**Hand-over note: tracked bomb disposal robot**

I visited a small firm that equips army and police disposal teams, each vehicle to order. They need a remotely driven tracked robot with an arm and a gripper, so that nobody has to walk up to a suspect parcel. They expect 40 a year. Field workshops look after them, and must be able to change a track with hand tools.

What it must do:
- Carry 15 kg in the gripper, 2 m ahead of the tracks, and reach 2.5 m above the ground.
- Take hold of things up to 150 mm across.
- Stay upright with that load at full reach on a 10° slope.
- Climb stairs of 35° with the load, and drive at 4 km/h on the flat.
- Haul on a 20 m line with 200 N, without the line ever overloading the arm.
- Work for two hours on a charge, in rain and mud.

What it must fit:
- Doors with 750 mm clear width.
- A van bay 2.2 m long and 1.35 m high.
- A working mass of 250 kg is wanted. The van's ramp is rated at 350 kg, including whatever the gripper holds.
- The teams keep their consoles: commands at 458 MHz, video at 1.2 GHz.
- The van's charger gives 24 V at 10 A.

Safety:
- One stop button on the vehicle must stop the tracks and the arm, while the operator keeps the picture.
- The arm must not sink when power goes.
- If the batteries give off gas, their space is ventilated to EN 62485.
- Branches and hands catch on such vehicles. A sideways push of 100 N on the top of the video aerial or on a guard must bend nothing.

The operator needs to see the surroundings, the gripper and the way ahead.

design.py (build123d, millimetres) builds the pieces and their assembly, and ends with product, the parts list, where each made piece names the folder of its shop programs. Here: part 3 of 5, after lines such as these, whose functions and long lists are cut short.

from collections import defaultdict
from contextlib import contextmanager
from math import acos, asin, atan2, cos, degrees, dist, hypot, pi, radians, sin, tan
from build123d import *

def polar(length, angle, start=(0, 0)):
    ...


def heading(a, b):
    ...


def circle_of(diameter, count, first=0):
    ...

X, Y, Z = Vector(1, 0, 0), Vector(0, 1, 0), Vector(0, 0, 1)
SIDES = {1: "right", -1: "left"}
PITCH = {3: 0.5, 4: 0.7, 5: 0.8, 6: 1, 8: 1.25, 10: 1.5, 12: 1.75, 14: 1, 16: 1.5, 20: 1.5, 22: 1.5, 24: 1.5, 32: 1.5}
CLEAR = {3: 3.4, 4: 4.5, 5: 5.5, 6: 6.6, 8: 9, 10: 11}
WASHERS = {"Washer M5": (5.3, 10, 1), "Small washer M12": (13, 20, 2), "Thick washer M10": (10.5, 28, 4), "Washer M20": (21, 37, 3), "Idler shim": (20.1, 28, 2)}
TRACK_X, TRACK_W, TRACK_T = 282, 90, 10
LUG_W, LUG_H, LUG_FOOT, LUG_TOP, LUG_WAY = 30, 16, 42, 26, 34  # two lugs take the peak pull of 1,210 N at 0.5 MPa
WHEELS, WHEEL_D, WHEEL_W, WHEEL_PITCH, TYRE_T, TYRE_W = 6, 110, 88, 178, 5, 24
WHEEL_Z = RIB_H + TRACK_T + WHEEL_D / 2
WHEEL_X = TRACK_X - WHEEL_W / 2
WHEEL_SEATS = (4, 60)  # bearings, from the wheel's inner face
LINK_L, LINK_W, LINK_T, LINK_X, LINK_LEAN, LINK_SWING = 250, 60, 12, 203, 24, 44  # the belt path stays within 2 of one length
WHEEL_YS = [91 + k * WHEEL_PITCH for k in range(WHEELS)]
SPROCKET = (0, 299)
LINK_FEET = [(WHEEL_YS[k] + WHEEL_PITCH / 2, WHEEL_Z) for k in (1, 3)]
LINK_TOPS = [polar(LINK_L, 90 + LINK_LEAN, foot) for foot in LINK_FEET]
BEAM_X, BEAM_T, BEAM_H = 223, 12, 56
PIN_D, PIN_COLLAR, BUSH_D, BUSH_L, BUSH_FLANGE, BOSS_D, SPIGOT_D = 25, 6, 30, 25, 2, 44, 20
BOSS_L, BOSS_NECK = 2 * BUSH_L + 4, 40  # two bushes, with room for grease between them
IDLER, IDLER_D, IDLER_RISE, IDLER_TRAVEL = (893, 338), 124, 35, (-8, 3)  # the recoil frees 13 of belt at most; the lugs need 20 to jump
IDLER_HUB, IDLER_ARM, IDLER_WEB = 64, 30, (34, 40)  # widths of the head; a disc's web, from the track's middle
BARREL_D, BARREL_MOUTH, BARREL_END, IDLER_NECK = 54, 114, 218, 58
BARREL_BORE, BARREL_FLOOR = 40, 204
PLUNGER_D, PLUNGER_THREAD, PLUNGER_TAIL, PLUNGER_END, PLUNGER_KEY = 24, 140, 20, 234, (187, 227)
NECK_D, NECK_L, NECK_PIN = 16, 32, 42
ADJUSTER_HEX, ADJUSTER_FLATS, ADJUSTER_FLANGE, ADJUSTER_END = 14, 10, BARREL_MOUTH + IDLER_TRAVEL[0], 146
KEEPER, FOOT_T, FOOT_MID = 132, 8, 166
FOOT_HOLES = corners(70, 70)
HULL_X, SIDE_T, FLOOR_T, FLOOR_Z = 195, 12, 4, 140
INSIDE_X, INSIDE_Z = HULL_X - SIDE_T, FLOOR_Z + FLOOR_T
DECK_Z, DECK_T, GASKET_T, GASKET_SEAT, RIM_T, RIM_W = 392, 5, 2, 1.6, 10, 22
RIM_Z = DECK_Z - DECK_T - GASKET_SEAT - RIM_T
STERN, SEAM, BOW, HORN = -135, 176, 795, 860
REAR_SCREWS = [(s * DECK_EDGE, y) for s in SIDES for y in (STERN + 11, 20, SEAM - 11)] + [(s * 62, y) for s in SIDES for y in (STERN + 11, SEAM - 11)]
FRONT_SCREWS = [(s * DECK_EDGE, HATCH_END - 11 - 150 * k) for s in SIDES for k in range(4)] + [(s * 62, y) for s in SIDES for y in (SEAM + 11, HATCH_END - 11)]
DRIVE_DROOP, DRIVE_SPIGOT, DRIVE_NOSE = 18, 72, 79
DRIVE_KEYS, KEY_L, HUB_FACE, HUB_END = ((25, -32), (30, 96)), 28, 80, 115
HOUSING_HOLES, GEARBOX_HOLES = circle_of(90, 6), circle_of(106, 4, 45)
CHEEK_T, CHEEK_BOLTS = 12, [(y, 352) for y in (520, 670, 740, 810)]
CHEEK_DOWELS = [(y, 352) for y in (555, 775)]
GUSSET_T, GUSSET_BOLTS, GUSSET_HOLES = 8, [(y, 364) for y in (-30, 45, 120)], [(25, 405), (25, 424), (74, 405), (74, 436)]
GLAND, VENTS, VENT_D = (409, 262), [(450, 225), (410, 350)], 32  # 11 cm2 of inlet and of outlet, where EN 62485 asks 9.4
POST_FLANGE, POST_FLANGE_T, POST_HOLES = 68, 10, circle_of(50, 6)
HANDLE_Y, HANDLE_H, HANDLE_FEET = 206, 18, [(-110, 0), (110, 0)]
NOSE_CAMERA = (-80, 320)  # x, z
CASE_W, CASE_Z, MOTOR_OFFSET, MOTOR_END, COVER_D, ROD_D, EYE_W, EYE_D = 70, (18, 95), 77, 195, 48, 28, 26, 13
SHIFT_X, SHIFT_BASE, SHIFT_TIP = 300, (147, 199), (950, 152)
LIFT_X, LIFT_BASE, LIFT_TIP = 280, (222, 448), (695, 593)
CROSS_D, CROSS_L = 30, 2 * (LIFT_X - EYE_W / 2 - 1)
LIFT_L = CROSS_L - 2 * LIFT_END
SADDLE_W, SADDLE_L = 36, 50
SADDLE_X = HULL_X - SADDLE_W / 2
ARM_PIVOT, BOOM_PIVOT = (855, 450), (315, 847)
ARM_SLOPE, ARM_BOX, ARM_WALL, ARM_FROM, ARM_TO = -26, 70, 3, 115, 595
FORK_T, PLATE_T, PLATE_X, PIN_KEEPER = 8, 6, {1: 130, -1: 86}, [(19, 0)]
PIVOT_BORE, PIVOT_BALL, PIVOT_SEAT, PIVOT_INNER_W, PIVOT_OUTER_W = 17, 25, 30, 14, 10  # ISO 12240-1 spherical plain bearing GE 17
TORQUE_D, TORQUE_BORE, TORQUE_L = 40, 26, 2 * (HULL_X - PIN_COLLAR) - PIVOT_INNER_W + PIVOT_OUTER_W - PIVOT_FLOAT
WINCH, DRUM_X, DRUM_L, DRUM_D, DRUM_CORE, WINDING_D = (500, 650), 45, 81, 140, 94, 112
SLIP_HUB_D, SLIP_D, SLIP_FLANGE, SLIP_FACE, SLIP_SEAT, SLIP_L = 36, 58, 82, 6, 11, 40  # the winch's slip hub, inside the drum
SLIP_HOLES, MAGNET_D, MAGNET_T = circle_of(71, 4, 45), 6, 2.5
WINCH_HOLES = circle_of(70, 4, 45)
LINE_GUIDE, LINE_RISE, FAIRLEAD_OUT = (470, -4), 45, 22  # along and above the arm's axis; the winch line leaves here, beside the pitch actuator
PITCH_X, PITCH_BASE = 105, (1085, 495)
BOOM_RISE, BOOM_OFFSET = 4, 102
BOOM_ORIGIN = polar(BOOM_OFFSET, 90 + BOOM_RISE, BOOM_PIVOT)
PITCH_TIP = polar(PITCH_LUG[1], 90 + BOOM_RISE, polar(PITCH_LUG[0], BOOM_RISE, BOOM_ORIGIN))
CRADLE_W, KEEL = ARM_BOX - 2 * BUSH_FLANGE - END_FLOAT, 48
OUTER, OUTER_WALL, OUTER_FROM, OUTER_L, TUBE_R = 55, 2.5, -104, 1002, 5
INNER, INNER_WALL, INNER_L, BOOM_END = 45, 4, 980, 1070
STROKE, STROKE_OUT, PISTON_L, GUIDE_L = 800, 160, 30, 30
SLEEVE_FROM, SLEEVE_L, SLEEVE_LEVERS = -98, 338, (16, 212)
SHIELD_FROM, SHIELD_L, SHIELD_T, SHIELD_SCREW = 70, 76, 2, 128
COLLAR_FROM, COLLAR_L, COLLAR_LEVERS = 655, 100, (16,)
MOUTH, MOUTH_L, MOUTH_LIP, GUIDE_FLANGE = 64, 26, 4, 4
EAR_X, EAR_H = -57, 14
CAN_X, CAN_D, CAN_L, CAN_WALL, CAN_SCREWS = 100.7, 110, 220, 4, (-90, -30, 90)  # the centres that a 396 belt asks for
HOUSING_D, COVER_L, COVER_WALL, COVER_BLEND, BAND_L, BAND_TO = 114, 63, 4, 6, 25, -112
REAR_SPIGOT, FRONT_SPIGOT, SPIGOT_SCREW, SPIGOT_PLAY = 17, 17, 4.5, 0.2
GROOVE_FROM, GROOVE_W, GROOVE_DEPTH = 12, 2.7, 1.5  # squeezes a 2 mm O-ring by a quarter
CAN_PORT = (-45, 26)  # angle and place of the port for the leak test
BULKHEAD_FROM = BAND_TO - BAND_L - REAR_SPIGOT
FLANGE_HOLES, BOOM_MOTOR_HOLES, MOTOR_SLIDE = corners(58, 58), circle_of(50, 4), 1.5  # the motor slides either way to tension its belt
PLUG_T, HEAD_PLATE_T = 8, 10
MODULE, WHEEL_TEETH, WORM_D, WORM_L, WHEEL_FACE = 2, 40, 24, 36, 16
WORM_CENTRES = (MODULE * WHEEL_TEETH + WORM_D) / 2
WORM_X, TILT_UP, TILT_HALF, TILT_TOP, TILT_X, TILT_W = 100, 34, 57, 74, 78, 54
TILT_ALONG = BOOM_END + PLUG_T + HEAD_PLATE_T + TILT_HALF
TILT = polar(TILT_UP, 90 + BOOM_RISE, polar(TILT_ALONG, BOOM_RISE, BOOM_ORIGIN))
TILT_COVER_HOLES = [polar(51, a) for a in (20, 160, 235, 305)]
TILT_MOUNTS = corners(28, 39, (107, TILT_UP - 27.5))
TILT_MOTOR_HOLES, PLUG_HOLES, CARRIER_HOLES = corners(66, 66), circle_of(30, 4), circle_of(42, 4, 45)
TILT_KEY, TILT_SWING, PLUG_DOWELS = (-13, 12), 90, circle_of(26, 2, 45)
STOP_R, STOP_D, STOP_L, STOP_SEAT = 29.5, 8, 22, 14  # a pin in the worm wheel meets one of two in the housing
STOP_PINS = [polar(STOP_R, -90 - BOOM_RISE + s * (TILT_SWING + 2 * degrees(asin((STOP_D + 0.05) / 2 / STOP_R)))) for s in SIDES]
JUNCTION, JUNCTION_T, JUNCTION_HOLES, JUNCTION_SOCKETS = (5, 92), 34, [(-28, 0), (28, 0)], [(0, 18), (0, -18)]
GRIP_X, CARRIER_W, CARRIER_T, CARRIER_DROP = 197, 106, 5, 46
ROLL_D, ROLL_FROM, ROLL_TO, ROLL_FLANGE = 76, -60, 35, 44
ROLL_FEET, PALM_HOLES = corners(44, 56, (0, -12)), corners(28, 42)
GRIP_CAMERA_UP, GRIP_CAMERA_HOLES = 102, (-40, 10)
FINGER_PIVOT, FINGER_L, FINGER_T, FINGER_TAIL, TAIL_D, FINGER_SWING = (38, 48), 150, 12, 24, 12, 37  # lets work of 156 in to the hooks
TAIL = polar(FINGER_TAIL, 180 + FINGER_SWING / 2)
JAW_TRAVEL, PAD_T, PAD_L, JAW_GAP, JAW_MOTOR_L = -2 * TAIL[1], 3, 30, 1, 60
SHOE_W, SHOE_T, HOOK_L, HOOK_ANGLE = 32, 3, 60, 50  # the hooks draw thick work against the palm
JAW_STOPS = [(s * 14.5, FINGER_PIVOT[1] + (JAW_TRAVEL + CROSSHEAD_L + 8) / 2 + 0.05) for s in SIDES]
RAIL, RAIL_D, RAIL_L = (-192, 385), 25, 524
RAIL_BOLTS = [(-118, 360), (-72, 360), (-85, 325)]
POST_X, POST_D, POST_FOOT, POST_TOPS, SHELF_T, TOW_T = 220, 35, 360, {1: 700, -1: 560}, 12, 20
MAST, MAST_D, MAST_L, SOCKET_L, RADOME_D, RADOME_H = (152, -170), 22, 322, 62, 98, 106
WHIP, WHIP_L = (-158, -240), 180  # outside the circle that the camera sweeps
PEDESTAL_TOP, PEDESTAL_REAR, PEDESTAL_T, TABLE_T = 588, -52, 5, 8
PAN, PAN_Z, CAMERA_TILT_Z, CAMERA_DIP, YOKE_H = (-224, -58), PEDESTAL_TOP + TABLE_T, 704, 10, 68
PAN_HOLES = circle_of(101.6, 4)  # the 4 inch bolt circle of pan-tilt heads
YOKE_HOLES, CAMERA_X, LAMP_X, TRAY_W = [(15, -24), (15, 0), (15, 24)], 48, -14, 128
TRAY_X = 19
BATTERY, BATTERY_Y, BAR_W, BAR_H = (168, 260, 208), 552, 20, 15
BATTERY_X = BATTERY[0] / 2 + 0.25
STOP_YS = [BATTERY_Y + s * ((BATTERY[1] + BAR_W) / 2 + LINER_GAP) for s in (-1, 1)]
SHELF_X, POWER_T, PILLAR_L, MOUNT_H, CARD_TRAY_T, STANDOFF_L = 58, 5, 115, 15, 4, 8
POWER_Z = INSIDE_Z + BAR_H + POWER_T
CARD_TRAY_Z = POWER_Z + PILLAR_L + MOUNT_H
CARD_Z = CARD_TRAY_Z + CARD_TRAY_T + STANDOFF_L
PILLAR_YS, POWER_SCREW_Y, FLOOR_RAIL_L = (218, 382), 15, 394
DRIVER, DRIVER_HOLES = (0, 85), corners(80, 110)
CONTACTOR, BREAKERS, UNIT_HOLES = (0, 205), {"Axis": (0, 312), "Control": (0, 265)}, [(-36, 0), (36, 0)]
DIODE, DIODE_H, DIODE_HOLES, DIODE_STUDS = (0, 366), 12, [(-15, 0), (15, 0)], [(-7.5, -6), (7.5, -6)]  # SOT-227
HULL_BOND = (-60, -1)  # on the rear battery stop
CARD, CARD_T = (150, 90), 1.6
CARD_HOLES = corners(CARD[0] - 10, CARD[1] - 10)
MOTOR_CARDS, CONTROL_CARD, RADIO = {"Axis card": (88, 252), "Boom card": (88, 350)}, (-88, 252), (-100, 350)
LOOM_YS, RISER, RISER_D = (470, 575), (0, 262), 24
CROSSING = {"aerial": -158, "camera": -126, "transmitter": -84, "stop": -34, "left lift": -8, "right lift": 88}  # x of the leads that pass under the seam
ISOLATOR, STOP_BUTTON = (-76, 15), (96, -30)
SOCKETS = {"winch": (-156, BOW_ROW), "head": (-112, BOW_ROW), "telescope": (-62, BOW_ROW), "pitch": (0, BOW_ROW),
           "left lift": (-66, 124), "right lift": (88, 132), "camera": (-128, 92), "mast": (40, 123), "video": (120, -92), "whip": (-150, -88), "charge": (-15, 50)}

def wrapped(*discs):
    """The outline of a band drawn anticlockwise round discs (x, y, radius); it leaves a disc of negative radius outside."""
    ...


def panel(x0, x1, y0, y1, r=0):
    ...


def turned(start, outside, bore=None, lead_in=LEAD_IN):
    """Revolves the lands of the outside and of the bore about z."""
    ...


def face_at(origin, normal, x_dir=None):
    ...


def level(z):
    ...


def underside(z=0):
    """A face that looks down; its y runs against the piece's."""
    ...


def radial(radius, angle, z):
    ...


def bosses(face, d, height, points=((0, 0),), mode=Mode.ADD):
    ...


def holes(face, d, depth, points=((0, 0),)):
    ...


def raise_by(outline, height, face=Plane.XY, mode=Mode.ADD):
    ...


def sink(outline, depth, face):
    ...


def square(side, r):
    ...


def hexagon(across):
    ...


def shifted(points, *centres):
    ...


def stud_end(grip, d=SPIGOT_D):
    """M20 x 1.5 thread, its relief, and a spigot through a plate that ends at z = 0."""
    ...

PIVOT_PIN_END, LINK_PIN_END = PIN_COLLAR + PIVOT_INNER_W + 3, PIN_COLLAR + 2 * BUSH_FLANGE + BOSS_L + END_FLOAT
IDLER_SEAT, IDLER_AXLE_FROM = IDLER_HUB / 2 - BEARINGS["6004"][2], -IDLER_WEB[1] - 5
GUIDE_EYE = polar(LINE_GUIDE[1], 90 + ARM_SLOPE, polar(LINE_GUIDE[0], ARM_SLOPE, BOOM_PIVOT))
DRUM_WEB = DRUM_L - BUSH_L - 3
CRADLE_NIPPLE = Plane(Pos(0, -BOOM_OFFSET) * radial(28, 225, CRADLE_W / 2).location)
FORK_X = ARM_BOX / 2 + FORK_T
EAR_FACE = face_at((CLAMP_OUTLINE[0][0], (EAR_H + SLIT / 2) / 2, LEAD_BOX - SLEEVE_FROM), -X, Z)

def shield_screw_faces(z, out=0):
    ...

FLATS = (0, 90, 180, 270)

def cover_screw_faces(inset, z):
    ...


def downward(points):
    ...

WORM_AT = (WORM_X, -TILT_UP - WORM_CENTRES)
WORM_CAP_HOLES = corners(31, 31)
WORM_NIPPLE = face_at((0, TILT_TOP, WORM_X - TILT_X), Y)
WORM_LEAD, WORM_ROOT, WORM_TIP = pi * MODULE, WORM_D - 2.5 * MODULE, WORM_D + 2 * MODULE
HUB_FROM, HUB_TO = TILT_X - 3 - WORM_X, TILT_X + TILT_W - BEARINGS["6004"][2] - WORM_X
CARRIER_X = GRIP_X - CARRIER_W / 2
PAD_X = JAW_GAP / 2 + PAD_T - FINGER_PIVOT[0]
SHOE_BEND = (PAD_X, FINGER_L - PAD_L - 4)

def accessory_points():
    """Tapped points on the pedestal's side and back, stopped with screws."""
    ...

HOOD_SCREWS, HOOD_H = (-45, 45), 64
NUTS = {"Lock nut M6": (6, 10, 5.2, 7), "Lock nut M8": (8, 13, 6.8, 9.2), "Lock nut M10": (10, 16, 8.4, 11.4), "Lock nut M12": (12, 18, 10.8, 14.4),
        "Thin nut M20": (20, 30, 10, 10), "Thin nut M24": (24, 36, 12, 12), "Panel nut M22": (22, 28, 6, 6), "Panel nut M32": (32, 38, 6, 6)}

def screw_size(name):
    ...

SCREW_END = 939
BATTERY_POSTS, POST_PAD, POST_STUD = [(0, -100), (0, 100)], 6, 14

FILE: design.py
FUSE_STUDS, FUSE_BLOCK_H, FUSE_TAB = {"main": (-42, 28), "charge": (24, 28)}, 12, 3
FUSE_ENDS, FUSE_HOOD_H = (-56, 38), 31


def make_fuse_block():
    """It lies on the battery's top, with its bus bar on the plus post at its origin."""
    with BuildPart() as block:
        raise_by(panel(*FUSE_ENDS, 12, 44, 4), FUSE_BLOCK_H)
        for x in FUSE_ENDS:
            sink(panel(x - 1, x + 1, 19, 37), 4, level(5))  # the hood catches here
        raise_by(panel(-10, 10, -10, 16, 3), FUSE_TAB, level(POST_PAD))
        raise_by(panel(-28, 14, 17, 39, 2), 9, level(FUSE_BLOCK_H))  # cover over both fuses
        holes(level(POST_PAD + FUSE_TAB), CLEAR[6], FUSE_TAB)
        bosses(level(FUSE_BLOCK_H), 8, 15, [FUSE_STUDS["main"]])
        bosses(level(FUSE_BLOCK_H), 5, 10, [FUSE_STUDS["charge"]])
    return block.part


def make_fuse_hood():
    """Clips onto the fuse block, over the plus post, the bus bar and both studs; the cables leave it aft."""
    x0, x1 = FUSE_ENDS[0] - 0.2, FUSE_ENDS[1] + 0.2
    with BuildPart() as hood:
        raise_by(panel(x0 - 1.5, x1 + 1.5, -21.5, 45.7, 3), FUSE_HOOD_H)
        raise_by(panel(x0, x1, -20, 44.2, 1.5), FUSE_HOOD_H - 1.5, mode=Mode.SUBTRACT)
        for (x, _), r in zip(FUSE_STUDS.values(), (8, 5)):
            sink(wrapped((x, 0, r), (x, FUSE_BLOCK_H + r - 1, r)), 2, Plane.XZ.offset(21.5))
        for x, s in ((x0, 1), (x1, -1)):
            barb = Face(Wire.make_polygon([(x, 1.5), (x + s * 0.8, 4.2), (x + s * 0.8, 4.9), (x, 4.9)]))
            raise_by(barb, 16, Plane.XZ.offset(-36))
    return hood.part


def make_terminal_boot():
    """It stands on the battery's top and grips the post's nut; the cable leaves it along x."""
    with BuildPart() as boot:
        raise_by(wrapped((0, 0, 15), (38, -8, 2), (38, 8, 2)), 25)
        fillet(boot.edges().group_by(Axis.Z)[-1], 1.5)
        raise_by(wrapped((0, 0, 13), (44, -7, 1), (44, 7, 1)), 23, mode=Mode.SUBTRACT)
        bosses(level(23), 14, -12)
        sink(hexagon(9.9), 10, underside(11))
    return boot.part


DRIVER_STUDS = {"B+": (14, 42), "B-": (-14, 42), "R1": (30, 12), "R2": (30, -16), "L1": (-30, 12), "L2": (-30, -16)}


def make_traction_driver():
    with BuildPart() as driver:
        raise_by(panel(-46, 46, -61, 61, 4), 4)
        raise_by(panel(-42, 42, -50, 50, 4), 30)
        bosses(level(30), 6, 16, DRIVER_STUDS.values())
        holes(level(4), CLEAR[4], 4, DRIVER_HOLES)
    return driver.part


def footed_unit(outline, height, stud=0):
    with BuildPart() as unit:
        raise_by(panel(-42, 42, -8, 8, 5), 4)
        raise_by(outline, height)
        holes(level(4), CLEAR[4], 4, UNIT_HOLES)
        if stud:
            bosses(level(height), stud, 2 * stud, UNIT_STUDS)
    return unit.part


UNIT_STUDS, CONTACTOR_W, CONTACTOR_H, BREAKER_H, RADIO_H = [(-16, 0), (16, 0)], 54, 52, 16, 26


def make_contactor():
    return footed_unit(square(CONTACTOR_W, 14), CONTACTOR_H, 8)


def make_breaker():
    return footed_unit(panel(-28, 28, -11, 11, 3), BREAKER_H, 6)


def make_return_diode():
    with BuildPart() as diode:
        raise_by(panel(-19, 19, -12.5, 12.5, 3), 2)
        raise_by(panel(-11, 11, -12.5, 12.5, 1), DIODE_H)
        holes(level(2), CLEAR[4], 2, DIODE_HOLES)
        bosses(level(DIODE_H), 4, 6, DIODE_STUDS)
    return diode.part


def make_radio():
    return footed_unit(panel(-30, 30, -36, 42, 3), RADIO_H)


def make_dowel(d, length):
    with BuildPart() as pin:
        turned(0, [(d, length)])
    return pin.part


# Where each copy stands, what it moves with, and the order in which it goes in

PLACES, BODIES, JOINS, JOINTS, LOOPS, COUPLES, DRIVES, STOPS = defaultdict(list), defaultdict(list), [], [], [], [], [], []
ORDER = [[]]


def at(origin, axis=Z, x_dir=None):
    return face_at(origin, axis, x_dir).location


def outward(side, x, point=(0, 0), angle=0):
    """z points away from the middle plane; x lies at that angle above forward."""
    return at((side * x, *point), side * X, (0, *polar(1, angle)))


def flank(side, x, t, point=(0, 0), angle=0):
    """For a plate drawn from the side, t thick, whose inner face lies x from the middle."""
    return outward(1, x if side > 0 else -x - t, point, angle)


def up(place, z, point=(0, 0)):
    return place * Pos(*point, z)


def down(place, z, point=(0, 0)):
    return place * Pos(*point, z) * Rot(X=180)


def spot(place, x=0, y=0, z=0):
    return [round(v, 3) for v in (place * Pos(x, y, z)).position]


def way(place, direction=Z):
    return [round(v, 6) for v in (place * Pos(direction)).position - place.position]


def put(name, body, *places, come=None, travel=40, path=None, join=None, **words):
    """One step of assembly. The copies come from along their own z unless told otherwise."""
    names = []
    for place in places:
        PLACES[name].append(place)
        names.append(f"{name}-{len(PLACES[name])}")
    BODIES[body] += names
    if join:
        JOINS.extend([copy, other, join[0]] for copy in names for other in join[1:])
    move = {"path": [list(leg) for leg in path]} if path else {"from": list(come or way(places[0])), "travel": travel}
    ORDER[-1].append({"put": names, **({} if "in_place" in words else move), **words})
    return names[0]


def with_last():
    """The last two steps are parts of one bought unit."""
    step = ORDER[-1].pop()
    ORDER[-1][-1]["put"] += step["put"]


@contextmanager
def bench(name, come=Z, travel=40, path=None, **words):
    """What is put inside is built aside, and goes in as one."""
    ORDER.append([])
    yield
    built = ORDER.pop()
    move = {"path": [list(leg) for leg in path]} if path else {"from": list(come), "travel": travel}
    ORDER[-1] += [{"group": name, "steps": built}, {"put": ["@" + name], **(words or move)}]


def fasten(name, body, place, points=((0, 0),)):  # screws and plain nuts go in with thread lock, which also seals the hull's tapped holes
    travel = 20 if name in NUTS else screw_size(name)[2] + 2
    return put(name, body, *[up(place, 0, p) for p in points], travel=travel)


def stop(name, value, *between):
    STOPS.append({"joint": name, "at": value, "between": list(between)})


def bearing(number, place, housing, body, shaft_body, **move):
    outer = put(f"Bearing {number} outer", body, place, join=("press", housing) if housing else None, **move)
    inner = put(f"Bearing {number} inner", shaft_body, place)
    with_last()
    return outer, inner


def joint(name, on, moves, place, kind="hinge", axis=None, **words):
    JOINTS.append({"name": name, "type": kind, "on": on, "moves": moves, "at": spot(place), "axis": list(axis or way(place)), **words})


def drive(name, by, rated, peak, speed):  # telescope, jaws and camera head hold by a self-locking screw or worm in place of a brake
    DRIVES.append({"joint": name, "by": list(by), "rated": rated, "peak": peak, "speed": speed, "brake": True})


def actuator(kind, name, x, base, tip, on, pushes, come, travel=60):
    """Case and rod between two eyes, with the joints that let them follow."""
    axis = Vector(0, *polar(1, heading(base, tip)))
    rear, front = (at((x, *eye), axis, X if kind == "Pitch" else -X) for eye in (base, tip))
    case = put(f"{kind} actuator", f"{name} case", rear, come=come, travel=travel)
    rod = put(f"{kind} actuator rod", f"{name} rod", front)
    with_last()
    joint(f"{name} case", on, f"{name} case", rear, axis=X)
    joint(f"{name} rod", f"{name} case", f"{name} rod", front, "slide")
    LOOPS.append({"between": [f"{name} rod", pushes], "at": spot(front), "axis": list(X)})
    return case, rod


def tie_mount(name, host, body, place, **move):
    TIE_MOUNTS[name] = put("Tie mount", body, place, join=("glue", host), **move), place


HOME, TURN, TIE_MOUNTS = Location(), Rot(Z=45), {}


def fit_sockets(points, z, t, **move):
    put("O-ring", "hull", *[Pos(*p, z + GROOVE_DEPTH / 2) for p in points])
    put("Deck socket", "hull", *[Pos(*p, z) for p in points])
    put("Thin nut M20", "hull", *[down(HOME, z - t, p) for p in points], **move)

def build_hull():
    floor = put("Hull floor", "hull", HOME)
    walls = [put("Hull side", "hull", flank(s, INSIDE_X, SIDE_T), come=s * X, join=("weld", floor)) for s in SIDES]  # TIG
    put("Battery stop", "hull", *[Pos(0, y, INSIDE_Z) * Rot(Z=180 * k) for k, y in enumerate(STOP_YS)], travel=260, join=("weld", floor))
    put("Floor rail", "hull", *[Pos(s * SHELF_X, 0, INSIDE_Z) for s in SIDES], travel=260, join=("weld", floor))
    rim = put("Hull rim", "hull", Pos(0, 0, RIM_Z), join=("weld", floor, *walls))
    put("Saddle", "hull", *[flank(s, HULL_X - SADDLE_W, SADDLE_W, LIFT_BASE) for s in SIDES], come=Z, join=("weld", rim))
    for s in SIDES:
        put("Link pin", "hull", *[outward(s, HULL_X, top) for top in LINK_TOPS])
        put("Hull post", "hull", outward(s, HULL_X, SHIFT_BASE))
        fasten("Cap screw M8x20", "hull", outward(s, HULL_X + POST_FLANGE_T, SHIFT_BASE), POST_HOLES)  # the flange is bedded in sealant
        put("Thin nut M20", "hull", *[down(outward(s, INSIDE_X, p), 0) for p in LINK_TOPS], path=[-s * 90 * X, -20 * Y, 260 * Z])
        put("Cable gland", "hull", outward(s, HULL_X, GLAND))
        put("Vent", "hull", *[outward(s, HULL_X, p) for p in VENTS])  # air comes in low and takes the batteries' gas out under the deck
        put("Panel nut M32", "hull", *[down(outward(s, INSIDE_X, p), 0) for p in VENTS], path=[-s * 60 * X, 220 * Z])
    nose = at((NOSE_CAMERA[0], BOW, NOSE_CAMERA[1]), Y)
    put("O-ring", "hull", up(nose, GROOVE_DEPTH / 2))
    put("Driving camera", "hull", nose)
    put("Thin nut M20", "hull", down(nose, -FLOOR_T), path=[-120 * Y, 120 * Z])
    fit_sockets([p for p in SOCKETS.values() if p[1] > SEAM], RIM_Z + RIM_T, RIM_T, path=[-25 * Z, Vector(20, -120), 100 * Z])


def sprocket_axis(s):
    return outward(s, INSIDE_X, SPROCKET, 162)


def build_drive(s):
    name, axle = f"{SIDES[s]} track", outward(s, INSIDE_X, SPROCKET, -DRIVE_DROOP)
    shaft = sprocket_axis(s)
    with bench(f"{SIDES[s]} final drive", s * X, 90):
        housing = put("Drive housing", "hull", axle)
        _, first = bearing("6206", down(axle, 16), housing, "hull", name)
        put("Drive spacer", name, shaft, travel=80)
        _, second = bearing("6206", up(axle, 55), housing, "hull", name)
        put("Drive shaft", name, shaft, come=-s * X, travel=120, join=("press", first, second))
        put("Seal sleeve", name, shaft, travel=60)
        put("Shaft seal", "hull", up(axle, 72), travel=60, join=("press", housing))
        put("Key 8x7", name, *[up(shaft, z, (d / 2 - 4, 0)) for d, z in DRIVE_KEYS], come=way(shaft, X))
    fasten("Cap screw M6x20", "hull", up(axle, SIDE_T + 10), HOUSING_HOLES)  # the flange is bedded in sealant
    motor = put("Drive gearmotor", "hull", axle, path=[-s * 60 * X, 6 * Z, 340 * Y, 300 * Z])
    output = put("Drive gearmotor output", name, shaft)
    with_last()
    put("Cap screw M6x20", "hull", *[down(axle, -10, p) for p in GEARBOX_HOLES], path=[-s * 130 * X, 200 * Z])
    sprocket = put("Sprocket", name, shaft, travel=70)
    put("Sprocket washer", name, up(shaft, HUB_END))
    fasten("Hex bolt M10x25", name, up(shaft, HUB_END + 5))
    joint(name, "hull", name, axle, axis=-X)
    drive(name, (motor, output), 50, 110, 780)  # 750 W at 3,000 rpm through 23:1; the peak is the driver's 80 A
    return sprocket


def retain(body, pin, end=LINK_PIN_END, washer="Pin washer"):
    put(washer, body, up(pin, end), travel=10)
    fasten("Button screw M8x16", body, up(pin, end + 3))


def build_suspension(s):
    side = SIDES[s]
    beam, links = f"{side} beam", [f"{side} rear link", f"{side} front link"]
    with bench(f"{side} bogie", s * X, 90):
        put("Wheel beam", beam, flank(s, BEAM_X, BEAM_T))
        hubs = [outward(s, WHEEL_X, (y, WHEEL_Z)) for y in WHEEL_YS]
        put("Wheel axle", beam, *[outward(s, BEAM_X + BEAM_T, (y, WHEEL_Z)) for y in WHEEL_YS])
        put("Thin nut M20", beam, *[down(outward(s, BEAM_X, (y, WHEEL_Z)), 0) for y in WHEEL_YS])
        pins = [down(outward(s, BEAM_X, foot), 0) for foot in LINK_FEET]
        put("Link pin", beam, *pins)
        put("Thin nut M20", beam, *[down(pin, -BEAM_T) for pin in pins])
        put("Beam post", beam, outward(s, BEAM_X + BEAM_T, SHIFT_TIP))
        put("Thin nut M20", beam, down(outward(s, BEAM_X, SHIFT_TIP), 0))
        for k, hub in enumerate(hubs, 1):
            name = f"{side} wheel {k}"
            with bench(name, s * X, 100):
                wheel = put("Road wheel", name, hub)
                put("Tyre", name, *[up(hub, (WHEEL_W - TYRE_W + i * (LUG_WAY + TYRE_W)) / 2) for i in SIDES], join=("glue", wheel), in_place="opened")  # stretched over the rim
                bearing("6202", down(hub, WHEEL_SEATS[0] + 11), wheel, name, beam)
                put("Wheel spacer", beam, up(hub, WHEEL_SEATS[0] + 11), travel=80)
                bearing("6202", up(hub, WHEEL_SEATS[1]), wheel, name, beam)
            joint(name, beam, name, hub, axis=-X)
        seats = [up(hub, WHEEL_SEATS[1] + 11) for hub in hubs]
        put("Small washer M12", beam, *seats, travel=25)
        put("Lock nut M12", beam, *[up(seat, WASHERS["Small washer M12"][2]) for seat in seats], travel=25)
        for link, top, foot, pin in zip(links, LINK_TOPS, LINK_FEET, pins):
            with bench(link, -s * X, 70):
                bar = put("Swing link", link, flank(s, LINK_X, LINK_T, top, LINK_LEAN - 90))
                eyes = [outward(s, LINK_X, top), down(outward(s, LINK_X + LINK_T, foot), 0)]
                sleeves = [put("Link boss", link, eye, join=("weld", bar)) for eye in eyes]  # MIG, in a jig
                for eye, sleeve in zip(eyes, sleeves):
                    put("Bush", link, down(eye, 0), join=("press", sleeve))
                    put("Bush", link, up(eye, BOSS_L), join=("press", sleeve))
                    put("Grease nipple", link, eye * radial(BOSS_D / 2, 0, BOSS_L / 2).location, travel=10)
            retain(beam, pin)
    for top in LINK_TOPS:
        retain("hull", outward(s, HULL_X, top))
    joint(f"{side} shift", "hull", links[0], outward(s, LINK_X, LINK_TOPS[0]), axis=-X, range=[0, LINK_SWING])
    joint(beam, links[0], beam, outward(s, LINK_X, LINK_FEET[0]), axis=X)
    joint(links[1], "hull", links[1], outward(s, LINK_X, LINK_TOPS[1]), axis=-X)
    LOOPS.append({"between": [links[1], beam], "at": [s * LINK_X, *LINK_FEET[1]], "axis": list(X)})
    unit = actuator("Shift", f"{side} shift", s * SHIFT_X, SHIFT_BASE, SHIFT_TIP, "hull", beam, s * X)
    for body, eye in (("hull", SHIFT_BASE), (beam, SHIFT_TIP)):
        put("Shoulder screw", body, outward(s, SHIFT_X + EYE_W / 2 + 1, eye), travel=60)
    drive(f"{side} shift", unit, 990, 1300, 3)  # 4.5 kN and 12 mm/s on a lever of 220


def tensioner_axis(s, back=0):
    return at((s * TRACK_X, *polar(-back, IDLER_RISE, IDLER)), (0, *polar(1, IDLER_RISE)), s * X)


def build_tensioner(s):
    plunger, idler = f"{SIDES[s]} tensioner", f"{SIDES[s]} idler"
    middle = polar(-FOOT_MID, IDLER_RISE, IDLER)
    base, hub = outward(s, HULL_X, middle, IDLER_RISE), outward(s, TRACK_X, IDLER, IDLER_RISE)
    with bench(plunger, s * X):
        foot = put("Tensioner foot", "hull", base)
        web = put("Tensioner web", "hull", at((s * (HULL_X + FOOT_T), *middle), way(base, Y), s * X), come=s * X, join=("weld", foot))
        barrel = put("Tensioner barrel", "hull", tensioner_axis(s, BARREL_END), come=s * X, join=("weld", web))
        put("Tensioner spring", "hull", tensioner_axis(s, BARREL_FLOOR), travel=110)
        with bench(idler, way(hub, X), 130):
            put("Plunger", plunger, tensioner_axis(s, IDLER_NECK))
            adjuster = put("Track adjuster", plunger, tensioner_axis(s, ADJUSTER_END), travel=125)
            put("Thin nut M24", plunger, tensioner_axis(s, ADJUSTER_FLANGE - ADJUSTER_HEX), travel=75)
            put("Plunger key", plunger, up(tensioner_axis(s, sum(PLUNGER_KEY) / 2), 0, (PLUNGER_TAIL / 2 - 3.5, 0)), come=s * X)
            head = put("Idler head", plunger, hub, come=way(hub, X))
            put("Idler dowel", plunger, up(hub, -IDLER_ARM / 2, (-NECK_PIN, 0)), join=("press", head))
            bearing("6004", down(hub, -IDLER_SEAT), head, plunger, idler)
            put("Idler spacer", idler, up(hub, -IDLER_SEAT), travel=60)
            bearing("6004", up(hub, IDLER_SEAT), head, plunger, idler)
            for face in (up(hub, IDLER_HUB / 2), down(hub, -IDLER_HUB / 2)):
                put("Idler shim", idler, face)
            put("Idler disc", idler, down(hub, 0))
            put("Idler axle", idler, hub, come=-s * X, travel=100)
            put("Idler disc", idler, hub)
            put("Thick washer M10", idler, up(hub, IDLER_WEB[1]))
            fasten("Hex bolt M10x25", idler, up(hub, IDLER_WEB[1] + WASHERS["Thick washer M10"][2]))
        keeper = fasten("Cap screw M6x10", "hull", outward(s, TRACK_X + BARREL_D / 2, polar(-KEEPER, IDLER_RISE, IDLER)))  # bears only while the track is off
    fasten("Cap screw M8x20", "hull", up(base, FOOT_T), FOOT_HOLES)
    joint(plunger, "hull", plunger, tensioner_axis(s, KEEPER), "slide", range=list(IDLER_TRAVEL))
    joint(idler, plunger, idler, hub, axis=-X)
    for value, other in zip(IDLER_TRAVEL, (barrel, keeper)):
        stop(plunger, value, adjuster, other)


PLUS_POST = Pos(BATTERY_X, BATTERY_Y + BATTERY_POSTS[0][1], INSIDE_Z + BATTERY[2])


def build_electrics():
    for k, (s, side) in enumerate(SIDES.items(), 1):
        for n, y in enumerate(LOOM_YS):
            tie_mount(f"{side} loom {n}", f"Hull side-{k}", "hull", at((s * INSIDE_X, y, RIM_Z - 12), -s * X, Y), path=[-s * 40 * X, 60 * Z])
    for name, x in CROSSING.items():
        tie_mount(name, "Hull rim-1", "hull", at((x, SEAM, RIM_Z), -Z, -Y), path=[-5 * Z, -50 * Y, 60 * Z])
    put("Power plate", "hull", Pos(0, 0, POWER_Z - POWER_T), path=[5 * Z, 300 * Y, 260 * Z])
    fasten("Cap screw M6x16", "hull", Pos(0, POWER_SCREW_Y, POWER_Z), [(s * SHELF_X, 0) for s in SIDES])
    for s, side in SIDES.items():
        tie_mount(f"{side} brake", "Power plate-1", "hull", at((s * 44, 184, POWER_Z), Z, -Y), path=[100 * Z, 250 * Y, 160 * Z])
        tie_mount(f"{side} floor", "Power plate-1", "hull", at((s * 40, 350, POWER_Z), Z, -Y), travel=260)
    units = [("Traction driver", DRIVER, DRIVER_HOLES), ("Contactor", CONTACTOR, UNIT_HOLES), *((f"{n} breaker", p, UNIT_HOLES) for n, p in BREAKERS.items())]
    for name, point, screws in units:
        put(name, "hull", Pos(*point, POWER_Z), path=[100 * Z, 250 * Y, 160 * Z])
        fasten("Cap screw M4x10", "hull", Pos(*point, POWER_Z + 4), screws)
    put("Return diode", "hull", Pos(*DIODE, POWER_Z), travel=260)
    fasten("Button screw M4x8", "hull", Pos(*DIODE, POWER_Z + 2), DIODE_HOLES)
    for s, side in SIDES.items():
        tie_mount(f"{side} contactor", "Contactor-1", "hull", at((s * CONTACTOR_W / 2, CONTACTOR[1], POWER_Z + 38), s * X, -Y), path=[s * 5 * X, 100 * Z, 250 * Y, 160 * Z])
    pillars = [Pos(s * SHELF_X, y, POWER_Z) for s in SIDES for y in PILLAR_YS]
    put("Tray pillar", "hull", *pillars, travel=260)
    put("Rubber mount", "hull", *[up(p, PILLAR_L) for p in pillars], travel=140)
    put("Hex bolt M6x12", "hull", up(PLACES["Battery stop"][0], SIDE_T + 2, HULL_BOND), travel=240)
    hatch = [20 * Z, 120 * Y, 100 * Z]
    with bench("card tray", path=hatch):
        top = Pos(0, 0, CARD_TRAY_Z + CARD_TRAY_T)
        put("Card tray", "hull", Pos(0, 0, CARD_TRAY_Z))
        put("Grommet", "hull", Pos(*RISER, CARD_TRAY_Z))
        put("Standoff", "hull", *[up(top, 0, p) for p in shifted(CARD_HOLES, *MOTOR_CARDS.values(), CONTROL_CARD)])
    fasten("Button screw M6x12", "hull", top, [(s * SHELF_X, y) for s in SIDES for y in PILLAR_YS])
    for name, point in MOTOR_CARDS.items():
        put(name, "hull", Pos(*point, CARD_Z), path=hatch)
    put("Control card", "hull", Pos(*CONTROL_CARD, CARD_Z), path=hatch)
    put("Cap screw M3x6", "hull", *[Pos(*p, CARD_Z + CARD_T) for p in shifted(CARD_HOLES, *MOTOR_CARDS.values(), CONTROL_CARD)], path=hatch)
    put("Radio", "hull", up(top, 0, RADIO))
    fasten("Cap screw M4x8", "hull", up(top, 4, RADIO), UNIT_HOLES)
    for k, bar in enumerate(PLACES["Battery stop"], 1):
        put("Battery liner", "hull", bar, join=("glue", f"Battery stop-{k}"))
    put("Battery", "hull", *[Pos(s * BATTERY_X, BATTERY_Y, INSIDE_Z) for s in SIDES], travel=260)
    strap = Pos(0, 0, INSIDE_Z + BATTERY[2])
    put("Battery rod", "hull", *[Pos(0, y, INSIDE_Z + 227) for y in STOP_YS])
    put("Battery strap", "hull", strap)
    fasten("Lock nut M8", "hull", up(strap, PLATE_T), [(0, y) for y in STOP_YS])
    put("Fuse block", "hull", PLUS_POST)
    posts = shifted(BATTERY_POSTS, *[(s * BATTERY_X, BATTERY_Y) for s in SIDES])
    put("Lock nut M6", "hull", *[up(strap, POST_PAD + lugs * FUSE_TAB, p) for p, lugs in zip(posts, (1, 1, 2, 1))], travel=20)
    put("Fuse hood", "hull", PLUS_POST, join=("snap", "Fuse block-1"))
    for k, s in enumerate(SIDES, 1):  # the minus post is bonded to the hull and needs no boot
        put("Terminal boot", "hull", up(strap, 0, (s * BATTERY_X, BATTERY_Y + BATTERY_POSTS[1][1])) * Rot(Z=90 + 90 * s), join=("press", f"Lock nut M6-{2 * k}"))


def build_decks():
    put("Deck gasket", "hull", Pos(0, 0, RIM_Z + RIM_T), travel=80)
    put("Gasket washer", "hull", *[Pos(*p, RIM_Z + RIM_T) for p in REAR_SCREWS + FRONT_SCREWS])
    with bench("rear deck", Z, 80):
        put("Rear deck", "hull", Pos(0, 0, DECK_Z - DECK_T))
        fit_sockets([p for p in SOCKETS.values() if p[1] < SEAM], DECK_Z, DECK_T)
        put("Switch O-ring", "hull", *[Pos(*p, DECK_Z + GROOVE_DEPTH / 2) for p in (ISOLATOR, STOP_BUTTON)])
        put("Isolator", "hull", Pos(*ISOLATOR, DECK_Z), come=-Z)
        put("Isolator knob", "hull", Pos(*ISOLATOR, DECK_Z))
        put("Stop button", "hull", Pos(*STOP_BUTTON, DECK_Z), travel=50)
        put("Panel nut M22", "hull", down(HOME, DECK_Z - DECK_T, STOP_BUTTON))
    with bench("hatch", Z, 80):
        put("Front deck", "hull", Pos(0, 0, DECK_Z - DECK_T))
        put("Hatch handle", "hull", Pos(0, HANDLE_Y, DECK_Z))
        put("Deck screw", "hull", *[down(Pos(0, HANDLE_Y), DECK_Z - DECK_T, p) for p in HANDLE_FEET], travel=18)
    put("Deck screw", "hull", *[Pos(*p, DECK_Z) for p in REAR_SCREWS + FRONT_SCREWS], travel=18)
    put("Socket cap", "hull", Pos(*SOCKETS["charge"], DECK_Z + 14))
    put("Cross bar", "hull", outward(1, 0, LIFT_BASE, 90), come=Z)
    put("Saddle washer", "hull", *[Pos(s * SADDLE_X, *LIFT_BASE) for s in SIDES])
    fasten("Hex bolt M10x50", "hull", Pos(0, LIFT_BASE[0], LIFT_BASE[1] + CROSS_D / 2 + 3), [(s * SADDLE_X, 0) for s in SIDES])
    for s in SIDES:
        put("Gusset", "hull", flank(s, HULL_X, GUSSET_T), come=Z)
        fasten("Hex bolt M6x20", "hull", outward(s, HULL_X + GUSSET_T), [(y, s * z) for y, z in GUSSET_BOLTS])
    fasten("Button screw M6x8", "hull", outward(1, HULL_X + GUSSET_T), GUSSET_HOLES)  # stop the holes for a pedestal on this side


def build_cheek(s):
    put("Cheek dowel", "hull", *[outward(s, INSIDE_X, p) for p in CHEEK_DOWELS], join=("press", f"Hull side-{list(SIDES).index(s) + 1}"))
    with bench(f"{SIDES[s]} cheek", s * X, 29):
        put("Cheek", "hull", flank(s, HULL_X, CHEEK_T))
        put("Pivot pin", "hull", down(outward(s, HULL_X, ARM_PIVOT), 0))
        put("Thin nut M20", "hull", outward(s, HULL_X + CHEEK_T, ARM_PIVOT))
    fasten("Hex bolt M8x25", "hull", outward(s, HULL_X + CHEEK_T), [(y, s * z) for y, z in CHEEK_BOLTS])


def build_arm():
    build_cheek(-1)
    with bench("arm", X, 29):
        pipe = put("Torque tube", "arm", outward(1, -TORQUE_L / 2, ARM_PIVOT))
        webs = [put("Arm web", "arm", flank(s, ARM_BOX / 2, PLATE_T), come=s * X, travel=170, join=("weld", pipe)) for s in SIDES]  # MIG, in a jig
        spine = at((0, *polar(ARM_FROM, ARM_SLOPE, BOOM_PIVOT)), (0, *polar(1, ARM_SLOPE)))
        beam = put("Arm beam", "arm", spine, come=way(spine, -Y), travel=80, join=("weld", *webs))
        for end in (down(spine, 0), up(spine, ARM_TO - ARM_FROM)):
            put("Beam cap", "arm", end, join=("weld", beam))
        put("Fairlead", "arm", outward(1, ARM_BOX / 2 + PLATE_T, GUIDE_EYE, LINE_RISE - 90), join=("weld", webs[0]))
        bar = put("Lift bar", "arm", outward(1, -LIFT_L / 2, LIFT_TIP), travel=320, join=("weld", *webs))
        for s in SIDES:
            put("Lift bar end", "arm", outward(s, LIFT_L / 2, LIFT_TIP), join=("weld", bar))
        for x in (PITCH_X - EYE_W / 2 - 1 - PLATE_T, PITCH_X + EYE_W / 2 + 1):
            put("Pitch lever", "arm", outward(1, x), travel=120, join=("weld", pipe))
        plates = []
        for s in SIDES:
            put("Fork plate", "arm", flank(s, ARM_BOX / 2, FORK_T, BOOM_PIVOT, ARM_SLOPE), come=s * X, join=("weld", beam))
            plates.append(put("Arm plate", "arm", flank(s, PLATE_X[s], PLATE_T), come=s * X, travel=150, join=("weld", pipe, bar)))
        put("Winch guard", "arm", Pos(0, *WINCH), come=-Z, join=("weld", plates[1]))
        for s in SIDES:  # they align themselves, so the two pins need not stand in line
            ball = outward(s, (TORQUE_L - PIVOT_OUTER_W) / 2, ARM_PIVOT)
            put("Pivot bearing outer", "arm", ball, join=("press", pipe))
            put("Pivot bearing inner", "hull", ball)
            with_last()
        reel = outward(1, 0, WINCH)
        hub = up(reel, DRUM_X)
        with bench("winch", path=[Vector(0, *polar(260, 180 + ARM_SLOPE))]):
            motor = put("Winch gearmotor", "arm", up(reel, -PLATE_X[-1]))
            shaft = put("Winch gearmotor shaft", "winch", up(hub, -2))
            with_last()
            put("Key 6x6", "winch", up(hub, 20.5, (6.5, 0)), come=Y)
            with bench("drum", X, 50):
                drum = put("Winch drum", "drum", hub)
                put("Drum magnet", "drum", up(hub, DRUM_WEB), join=("glue", drum))
                put("Bush", "drum", up(hub, DRUM_L), join=("press", drum))
                clutch = put("Slip hub flange", "drum", hub, come=-X, travel=50), put("Slip hub", "winch", hub)
                with_last()
                fasten("Cap screw M5x16", "drum", down(hub, SLIP_FACE), SLIP_HOLES)
            put("Winch line", "drum", up(hub, 4), join=("linked", drum), in_place="wound")
        fasten("Button screw M6x16", "arm", down(reel, -PLATE_X[-1] - PLATE_T), WINCH_HOLES)
        put("Drum pin", "arm", up(reel, PLATE_X[1] + PLATE_T))
        fasten("Cap screw M5x10", "arm", up(reel, PLATE_X[1] + PLATE_T + 5), circle_of(38, 3))
        put("Drum sensor", "arm", up(reel, PLATE_X[1] + PLATE_T), travel=70)
    build_cheek(1)
    joint("lift", "hull", "arm", PLACES["Pivot bearing outer"][0], axis=-X, range=[0, 90])
    joint("winch", "arm", "winch", hub)
    joint("winch slip", "winch", "drum", hub, holds_by=list(clutch))
    drive("winch", (motor, shaft), 25, 50, 180)
    for s, side in SIDES.items():
        unit = actuator("Lift", f"{side} lift", s * LIFT_X, LIFT_BASE, LIFT_TIP, "hull", "arm", Z)
        for body, eye in (("hull", LIFT_BASE), ("arm", LIFT_TIP)):
            put("Shoulder screw", body, outward(s, LIFT_X + EYE_W / 2 + 1, eye), travel=60)
    drive("lift", unit, 1100, 1450, 4)  # both actuators push, 4.5 kN each on a lever of 125 at least; only one is named


def on_boom(along, x=0, height=0):
    return at((x, *polar(height, 90 + BOOM_RISE, polar(along, BOOM_RISE, BOOM_ORIGIN))), (0, *polar(1, BOOM_RISE)))


BOOM_WAY = Vector(way(on_boom(0)))
LEAD_BOX_AT = on_boom(SLEEVE_FROM) * EAR_FACE.location


def screw_round(name, body, place, radius, angles):
    for angle in angles:
        fasten(name, body, place * radial(radius, angle, 0).location)


def build_boom():
    rear, inner, seal = on_boom(BULKHEAD_FROM), on_boom(BOOM_END - INNER_L) * TURN, GROOVE_FROM + GROOVE_W / 2
    with bench("boom", Z, 80):
        sleeve = put("Boom sleeve", "boom", on_boom(SLEEVE_FROM))
        cradle = put("Cradle", "boom", outward(1, -CRADLE_W / 2, BOOM_ORIGIN, BOOM_RISE), come=-Z, join=("weld", sleeve))  # TIG
        for s in SIDES:
            put("Bush", "boom", outward(s, CRADLE_W / 2, BOOM_PIVOT), join=("press", cradle))
        with bench("outer tube", -BOOM_WAY, OUTER_L):
            outer = put("Outer tube", "boom", on_boom(OUTER_FROM) * TURN, join=("clamp", sleeve))
            put("Tube flange", "boom", on_boom(BAND_TO), come=-BOOM_WAY, join=("weld", outer))
        put("Boom collar", "boom", on_boom(COLLAR_FROM), travel=280, join=("clamp", outer))
        put("Grease nipple", "boom", PLACES["Cradle"][0] * CRADLE_NIPPLE.location, travel=10)
        put("Lead box", "boom", LEAD_BOX_AT)
        fasten("Cap screw M4x12", "boom", up(LEAD_BOX_AT, 4), UNIT_HOLES)
        put("Sleeve shield", "boom", on_boom(SHIELD_FROM), come=way(on_boom(0), -Y))
        for face in shield_screw_faces(SHIELD_SCREW, SHIELD_T):
            fasten("Button screw M4x6", "boom", on_boom(0) * face.location)
        levers = [SLEEVE_FROM + z for z in SLEEVE_LEVERS] + [COLLAR_FROM + z for z in COLLAR_LEVERS]
        put("Clamp lever", "boom", *[on_boom(along, EAR_X, EAR_H) * Rot(X=90) * Rot(Z=68) for along in levers])
        with bench("inner tube", BOOM_WAY, 1100):
            put("Lead screw", "lead screw", rear)
            put("Lead nut", "inner boom", inner)
            with_last()
            put("Screw steady", "lead screw", up(rear, SCREW_END))
            fasten("Lock nut M10", "lead screw", up(rear, SCREW_END + 14))
            put("Piston", "inner boom", inner, come=-BOOM_WAY, travel=330)
            put("Inner tube", "inner boom", inner, travel=720)
            screw_round("Countersunk screw M4x12", "inner boom", up(inner, 20), INNER / 2, FLATS)
        mouth = on_boom(OUTER_FROM + OUTER_L) * TURN
        put("Front guide", "boom", mouth, travel=220)
        put("Mouth band", "boom", mouth, travel=220)
        screw_round("Button screw M4x8", "boom", up(mouth, -GUIDE_L / 2), MOUTH / 2, FLATS)
        bulkhead = put("Bulkhead", "boom", rear, come=-BOOM_WAY, travel=100)
        for z in (20, 10):
            bearing("7201", down(rear, z), bulkhead, "boom", "lead screw", travel=70)
        put("Bearing plate", "boom", down(rear, 0), travel=50)
        fasten("Cap screw M5x55", "boom", down(rear, -3), FLANGE_HOLES)
        motor = up(rear, 8, (CAN_X, 0))
        put("Boom motor", "boom", motor, travel=90)  # runs 30 s a stroke, and sheds its heat into the bulkhead
        put("Boom motor shaft", "boom rotor", motor)
        with_last()
        put("Washer M5", "boom", *[down(motor, -8, p) for p in BOOM_MOTOR_HOLES])
        fasten("Cap screw M5x16", "boom", down(motor, -9), BOOM_MOTOR_HOLES)
        put("Motor pulley", "boom rotor", up(motor, -34), come=-BOOM_WAY)
        fasten("Set screw M4x6", "boom rotor", motor * radial(9.5, 0, -14).location)
        put("Key 4x4", "lead screw", up(rear, -14, (3.5, 0)), come=X, travel=10)
        put("Screw pulley", "lead screw", up(rear, -26), come=-BOOM_WAY)
        fasten("Lock nut M10", "lead screw", down(rear, -26))
        put("Toothed belt", "boom", up(rear, -25.5), in_place="wound")
        put("Cover O-ring", "boom", up(rear, REAR_SPIGOT - seal), in_place="opened")
        put("Belt cover", "boom", up(rear, REAR_SPIGOT - COVER_L), come=-BOOM_WAY, travel=70)
        for face in cover_screw_faces(0, REAR_SPIGOT - SPIGOT_SCREW):
            fasten("Button screw M4x10", "boom", rear * face.location)
        can = on_boom(BAND_TO, CAN_X)
        put("Can O-ring", "boom", up(can, seal), in_place="opened")
        put("Motor can", "boom", can, travel=150)
        with bench("can lid", BOOM_WAY, 20):
            put("Can lid", "boom", up(can, CAN_L))
            put("Can O-ring", "boom", up(can, CAN_L - seal), in_place="opened")
        put("Cable gland", "boom", up(can, CAN_L + 5))
        for z in (SPIGOT_SCREW, CAN_L - SPIGOT_SCREW):
            screw_round("Button screw M4x8", "boom", up(can, z), CAN_D / 2, CAN_SCREWS)
        fasten("Button screw M5x6", "boom", can * radial(CAN_D / 2, *CAN_PORT).location)
        put("Pitch post", "boom", outward(1, CRADLE_W / 2, PITCH_TIP), travel=90)
        put("Washer M20", "boom", outward(-1, CRADLE_W / 2, PITCH_TIP))
        put("Thin nut M20", "boom", outward(-1, CRADLE_W / 2 + WASHERS["Washer M20"][2], PITCH_TIP))
    pin = outward(1, FORK_X, BOOM_PIVOT, ARM_SLOPE)
    put("Boom pin", "arm", pin, travel=100)
    fasten("Button screw M5x12", "arm", up(pin, 5), PIN_KEEPER)
    retain("arm", down(pin, 0), 2 * FORK_X + 0.2)
    unit = actuator("Pitch", "pitch", PITCH_X, PITCH_BASE, PITCH_TIP, "arm", "boom", Vector(0, 3, 4).normalized())
    put("Shoulder screw", "arm", outward(1, PITCH_X + 20, PITCH_BASE), travel=60)
    fasten("Lock nut M10", "arm", down(outward(1, PITCH_X - 20, PITCH_BASE), 0))
    put("Shoulder screw", "boom", outward(1, PITCH_X + EYE_W / 2 + 1, PITCH_TIP), travel=60)
    joint("boom pitch", "arm", "boom", pin, range=[-3, 102])
    joint("telescope", "boom", "inner boom", on_boom(OUTER_FROM + OUTER_L), "slide", range=[-STROKE_OUT, STROKE - STROKE_OUT])
    joint("lead screw", "boom", "lead screw", up(rear, 10))
    joint("boom rotor", "boom", "boom rotor", motor)
    COUPLES.append({"follows": "lead screw", "drive": "telescope", "ratio": -90, "between": ["Lead screw-1", "Lead nut-1"], "unit": True})
    COUPLES.append({"follows": "boom rotor", "drive": "lead screw", "between": ["Motor pulley-1", "Screw pulley-1"], "belt": "Toothed belt-1"})
    drive("boom pitch", unit, 570, 740, 5)  # 6 kN on a lever of 95 at least
    drive("telescope", ("Boom motor-1", "Boom motor shaft-1"), 1750, 2600, 27)  # 150 W at 2,000 rpm, 5:1, lead 4; the guides drag with 1,370 N at full reach and load


WRIST = Pos(GRIP_X, *TILT)
TOOL = WRIST * at((0, ROLL_FLANGE, 0), Y, Z)

def build_head():
    end, back = on_boom(BOOM_END) * TURN, on_boom(BOOM_END + PLUG_T)
    case, hub, level_hub = outward(1, TILT_X, TILT, BOOM_RISE), outward(1, WORM_X, TILT, BOOM_RISE), outward(1, WORM_X, TILT)
    worm_turn = 90 - BOOM_RISE * WHEEL_TEETH  # the wrist stands level
    worm = on_boom(TILT_ALONG, WORM_X, TILT_UP + WORM_CENTRES)
    plug = put("Head plug", "inner boom", end, travel=60)
    screw_round("Countersunk screw M4x12", "inner boom", up(end, -35), INNER / 2, FLATS)
    put("Dowel", "inner boom", *[up(back, -11, p) for p in PLUG_DOWELS], join=("press", plug))
    put("Head plate", "inner boom", back)
    fasten("Cap screw M6x25", "inner boom", up(back, HEAD_PLATE_T), PLUG_HOLES)
    with bench("tilt gearbox", BOOM_WAY):
        housing = put("Tilt housing", "inner boom", case)
        put("Stop pin", "inner boom", *[up(case, TILT_W - STOP_L, p) for p in STOP_PINS], join=("press", housing))
        put("Grease nipple", "inner boom", case * WORM_NIPPLE.location, travel=10)
        bearing("6004", up(hub, HUB_TO), housing, "inner boom", "wrist")
        put("Tilt shaft", "wrist", level_hub, travel=80)
        put("Key 6x6", "wrist", up(level_hub, -0.5, (6.5, 0)), path=[12 * Y, -60 * X])
        with bench("worm wheel", -X, 70):
            wheel = put("Worm wheel", "wrist", level_hub)
            put("Stop pin", "wrist", up(level_hub, WHEEL_FACE / 2 - STOP_SEAT, (0, -STOP_R)), join=("press", wheel))
        cover = put("Tilt cover", "inner boom", down(case, 0))
        fasten("Cap screw M4x12", "inner boom", down(case, -5), downward(TILT_COVER_HOLES))
        bearing("6004", down(hub, HUB_FROM), cover, "inner boom", "wrist")
        retain("wrist", down(hub, HUB_FROM), 12, "Tilt washer")
        put("Worm", "worm", worm * Rot(Z=worm_turn), travel=120, lead=WORM_LEAD, at=spot(worm))
        for seat in (up(worm, TILT_HALF - 9.05), down(worm, 9.05 - TILT_HALF)):
            _, ring = bearing("6002", seat, housing, "inner boom", "worm")
            JOINS.append([ring, "Worm-1", "press"])
        put("Worm cap", "inner boom", up(worm, TILT_HALF))
        fasten("Cap screw M4x12", "inner boom", up(worm, TILT_HALF + 5), WORM_CAP_HOLES)
    fasten("Cap screw M6x20", "inner boom", down(back, 0), TILT_MOUNTS)
    motor = down(back, 0, WORM_AT)
    put("Tilt gearmotor", "inner boom", motor)
    put("Tilt gearmotor shaft", "worm", motor * Rot(Z=-worm_turn))
    with_last()
    fasten("Cap screw M5x16", "inner boom", up(motor, 7), TILT_MOTOR_HOLES)
    put("Junction box", "inner boom", up(down(back, 0), 0, JUNCTION))
    fasten("Cap screw M4x12", "inner boom", up(down(back, 0), 4, JUNCTION), JUNCTION_HOLES)
    put("Wrist carrier", "wrist", WRIST, come=X)
    fasten("Button screw M6x12", "wrist", outward(1, CARRIER_X + CARRIER_T, TILT), CARRIER_HOLES)
    roll = WRIST * at((0, 0, 0), Y)
    put("Roll gearmotor", "wrist", roll, travel=100)
    put("Roll gearmotor flange", "gripper", up(TOOL, -ROLL_FLANGE))
    with_last()
    fasten("Button screw M5x12", "wrist", down(WRIST, -CARRIER_DROP - CARRIER_T), downward(ROLL_FEET))
    put("Gripper camera", "wrist", up(roll, 0, (CARRIER_W / 2 - CARRIER_T - 27, -GRIP_CAMERA_UP)), come=Z)
    fasten("Button screw M5x12", "wrist", outward(1, GRIP_X + CARRIER_W / 2, TILT), [(y, GRIP_CAMERA_UP) for y in GRIP_CAMERA_HOLES])
    with bench("gripper", Y, 90):
        palm = put("Palm", "gripper", TOOL)
        put("Jaw motor", "gripper", TOOL, come=-Y, travel=80)
        put("Jaw motor spindle", "jaw spindle", TOOL)
        with_last()
        fasten("Cap screw M3x25", "gripper", up(TOOL, 20), [(-11, 0), (11, 0)])
        put("Crosshead", "crosshead", up(TOOL, FINGER_PIVOT[1] + TAIL[1]) * Rot(X=90), come=Y, travel=70)
        for s, name in ((1, "upper finger"), (-1, "lower finger")):
            pivot = TOOL * at((s * FINGER_PIVOT[0], 0, FINGER_PIVOT[1]), -s * Y, s * X)
            with bench(name, s * Z, 60):
                finger = put("Finger", name, pivot)
                shoe = put("Finger shoe", name, pivot, come=-s * Z, join=("weld", finger))
                put("Finger pad", name, pivot * at((PAD_X, FINGER_L - PAD_L / 2, 0), -X, Y), join=("glue", shoe))
                put("Hook pad", name, pivot * Pos(*SHOE_BEND) * Rot(Z=HOOK_ANGLE) * at((0, -HOOK_L / 2, 0), -X, Y), join=("glue", shoe))
            put("Finger pin", "gripper", up(pivot, -14), come=X, join=("press", palm))
            joint(name, "gripper", name, pivot, axis=s * X)
            LOOPS.append({"between": ["crosshead", name], "at": spot(pivot, *TAIL), "axis": list(X), "type": "slot", "along": list(Z)})
        stop("jaws", JAW_TRAVEL, "Crosshead-1", put("Finger pin", "gripper", *[TOOL * at((x, -14, z), Y) for x, z in JAW_STOPS], come=X, join=("press", palm)))
    fasten("Cap screw M5x16", "gripper", up(TOOL, 10), PALM_HOLES)
    joint("head tilt", "inner boom", "wrist", hub, range=[-TILT_SWING, TILT_SWING])
    for k, s in enumerate(SIDES, 1):
        stop("head tilt", s * TILT_SWING, "Stop pin-3", f"Stop pin-{k}")
    joint("worm", "inner boom", "worm", worm)
    joint("gripper roll", "wrist", "gripper", TOOL)
    joint("jaws", "gripper", "crosshead", up(TOOL, FINGER_PIVOT[1]), "slide", range=[0, JAW_TRAVEL])
    joint("jaw spindle", "gripper", "jaw spindle", TOOL)
    COUPLES.append({"follows": "worm", "drive": "head tilt", "ratio": WHEEL_TEETH, "between": ["Worm-1", "Worm wheel-1"]})
    COUPLES.append({"follows": "jaw spindle", "drive": "jaws", "ratio": -360 / PITCH[8], "between": ["Jaw motor spindle-1", "Crosshead-1"]})
    drive("head tilt", ("Tilt gearmotor-1", "Tilt gearmotor shaft-1"), 55, 75, 15)  # 40 W at 2,500 rpm, 25:1 and the 40:1 worm
    drive("gripper roll", ("Roll gearmotor-1", "Roll gearmotor flange-1"), 15, 30, 48)  # 20 W, 400:1
    drive("jaws", ("Jaw motor-1", "Jaw motor spindle-1"), 4000, 4400, 1.1)


PAN_AXIS = Pos(*PAN, PAN_Z)
YOKE = Pos(*PAN, CAMERA_TILT_Z) * Rot(X=CAMERA_DIP)
MAST_FOOT, WHIP_FOOT = Pos(*MAST, POST_TOPS[1] + SHELF_T), Pos(*WHIP, POST_TOPS[-1] + SHELF_T)
MAST_TOP, MAST_INLET = up(MAST_FOOT, 12 + MAST_L), down(MAST_FOOT, stud_end(SHELF_T)[0])


def build_stern():
    with bench("rear rail", -Y, 100):
        rail = put("Rear rail", "hull", outward(1, -RAIL_L / 2, RAIL))
        put("Rail collar", "hull", outward(1, 0, RAIL), travel=RAIL_L / 2 + 10, join=("weld", rail))
        for s, name in ((1, "Mast"), (-1, "Whip")):
            put("Rail arm", "hull", flank(s, HULL_X, PLATE_T), come=s * X, travel=80, join=("weld", rail))  # MIG
            upright = put(f"{name} post", "hull", Pos(s * POST_X, RAIL[0], POST_FOOT), come=s * X, travel=80, join=("weld", rail))
            put(f"{name} shelf", "hull", Pos(0, 0, POST_TOPS[s]), join=("weld", upright))
            put("Tow lug", "hull", flank(s, RAIL_L / 2 - TOW_T, TOW_T, RAIL), come=s * X, join=("weld", rail))
    for s in SIDES:
        fasten("Hex bolt M8x16", "hull", outward(s, HULL_X + PLATE_T), [(y, s * z) for y, z in RAIL_BOLTS])
        put("Rail plug", "hull", outward(s, RAIL_L / 2, RAIL), join=("press", rail))
        put("Post plug", "hull", down(HOME, POST_FOOT, (s * POST_X, RAIL[0])), join=("press", "Mast post-1" if s > 0 else "Whip post-1"))
        fasten("Hex bolt M10x16", "hull", outward(s, RAIL_L / 2, (RAIL[0] + 8, RAIL[1] + 58)))


def build_masts():
    socket = put("Mast socket", "hull", MAST_FOOT)
    fasten("Thin nut M20", "hull", down(MAST_FOOT, -SHELF_T))
    put("Cable bush", "hull", MAST_INLET, join=("press", socket))
    mast = put("Mast", "hull", up(MAST_FOOT, 12), travel=60, join=("glue", socket))
    put("Mast tie", "hull", up(MAST_FOOT, SOCKET_L), join=("tie", mast), in_place="tied")
    put("Antenna base", "hull", MAST_TOP, join=("glue", mast))
    put("Video transmitter", "hull", up(MAST_TOP, 18))
    put("Radome", "hull", up(MAST_TOP, 6), travel=110)
    screw_round("Button screw M3x8", "hull", up(MAST_TOP, 12), RADOME_D / 2, (30, 150, 270))
    put("Whip aerial", "hull", WHIP_FOOT)
    with bench("pedestal"):
        stand = put("Pedestal", "hull", HOME)
        put("Pedestal top", "hull", Pos(0, 0, PEDESTAL_TOP), join=("weld", stand))
    fasten("Button screw M6x12", "hull", outward(1, PEDESTAL_T - HULL_X), GUSSET_HOLES)
    for face, points in accessory_points():
        fasten("Button screw M5x6", "hull", face.location, points)
    put("Pan-tilt base", "hull", PAN_AXIS)
    put("Pan-tilt body", "camera pan", PAN_AXIS)
    with_last()
    put("Pan-tilt yoke", "camera", YOKE)
    with_last()
    for x, y in PAN_HOLES:
        put("Hex bolt M6x12", "hull", up(PAN_AXIS, 5, (x, y)), path=[13 * Z, Vector(x, y)])
    tray = up(YOKE, YOKE_H)
    with bench("camera"):
        put("Camera tray", "camera", tray)
        for name, x in (("Overview camera", CAMERA_X), ("Lamp", LAMP_X)):
            put(name, "camera", up(tray, 3, (x, 0)))
        put("Lamp glass", "camera", tray * at((LAMP_X, -86, 33), -Y), join=("glue", "Lamp-1"))  # bonded by the lamp's maker
        with_last()
        fasten("Button screw M5x12", "camera", down(tray, 0), [(x, y) for x in (CAMERA_X, LAMP_X) for y in (-50, 50)])
    fasten("Cap screw M5x10", "camera", up(tray, 3), YOKE_HOLES)
    put("Camera hood", "camera", tray, travel=70)
    for s in SIDES:
        fasten("Button screw M3x5", "camera", tray * at((TRAY_X + s * (TRAY_W / 2 + 2), 0, 18), s * X), [(y, 0) for y in HOOD_SCREWS])
    joint("camera pan", "hull", "camera pan", up(PAN_AXIS, 18), range=[-80, 270])
    joint("camera tilt", "camera pan", "camera", up(YOKE, 0, (36, 0)), axis=-X, range=[-80, 40])
    drive("camera pan", ("Pan-tilt base-1", "Pan-tilt body-1"), 2, 4, 28)
    drive("camera tilt", ("Pan-tilt body-1", "Pan-tilt yoke-1"), 6, 9, 8)
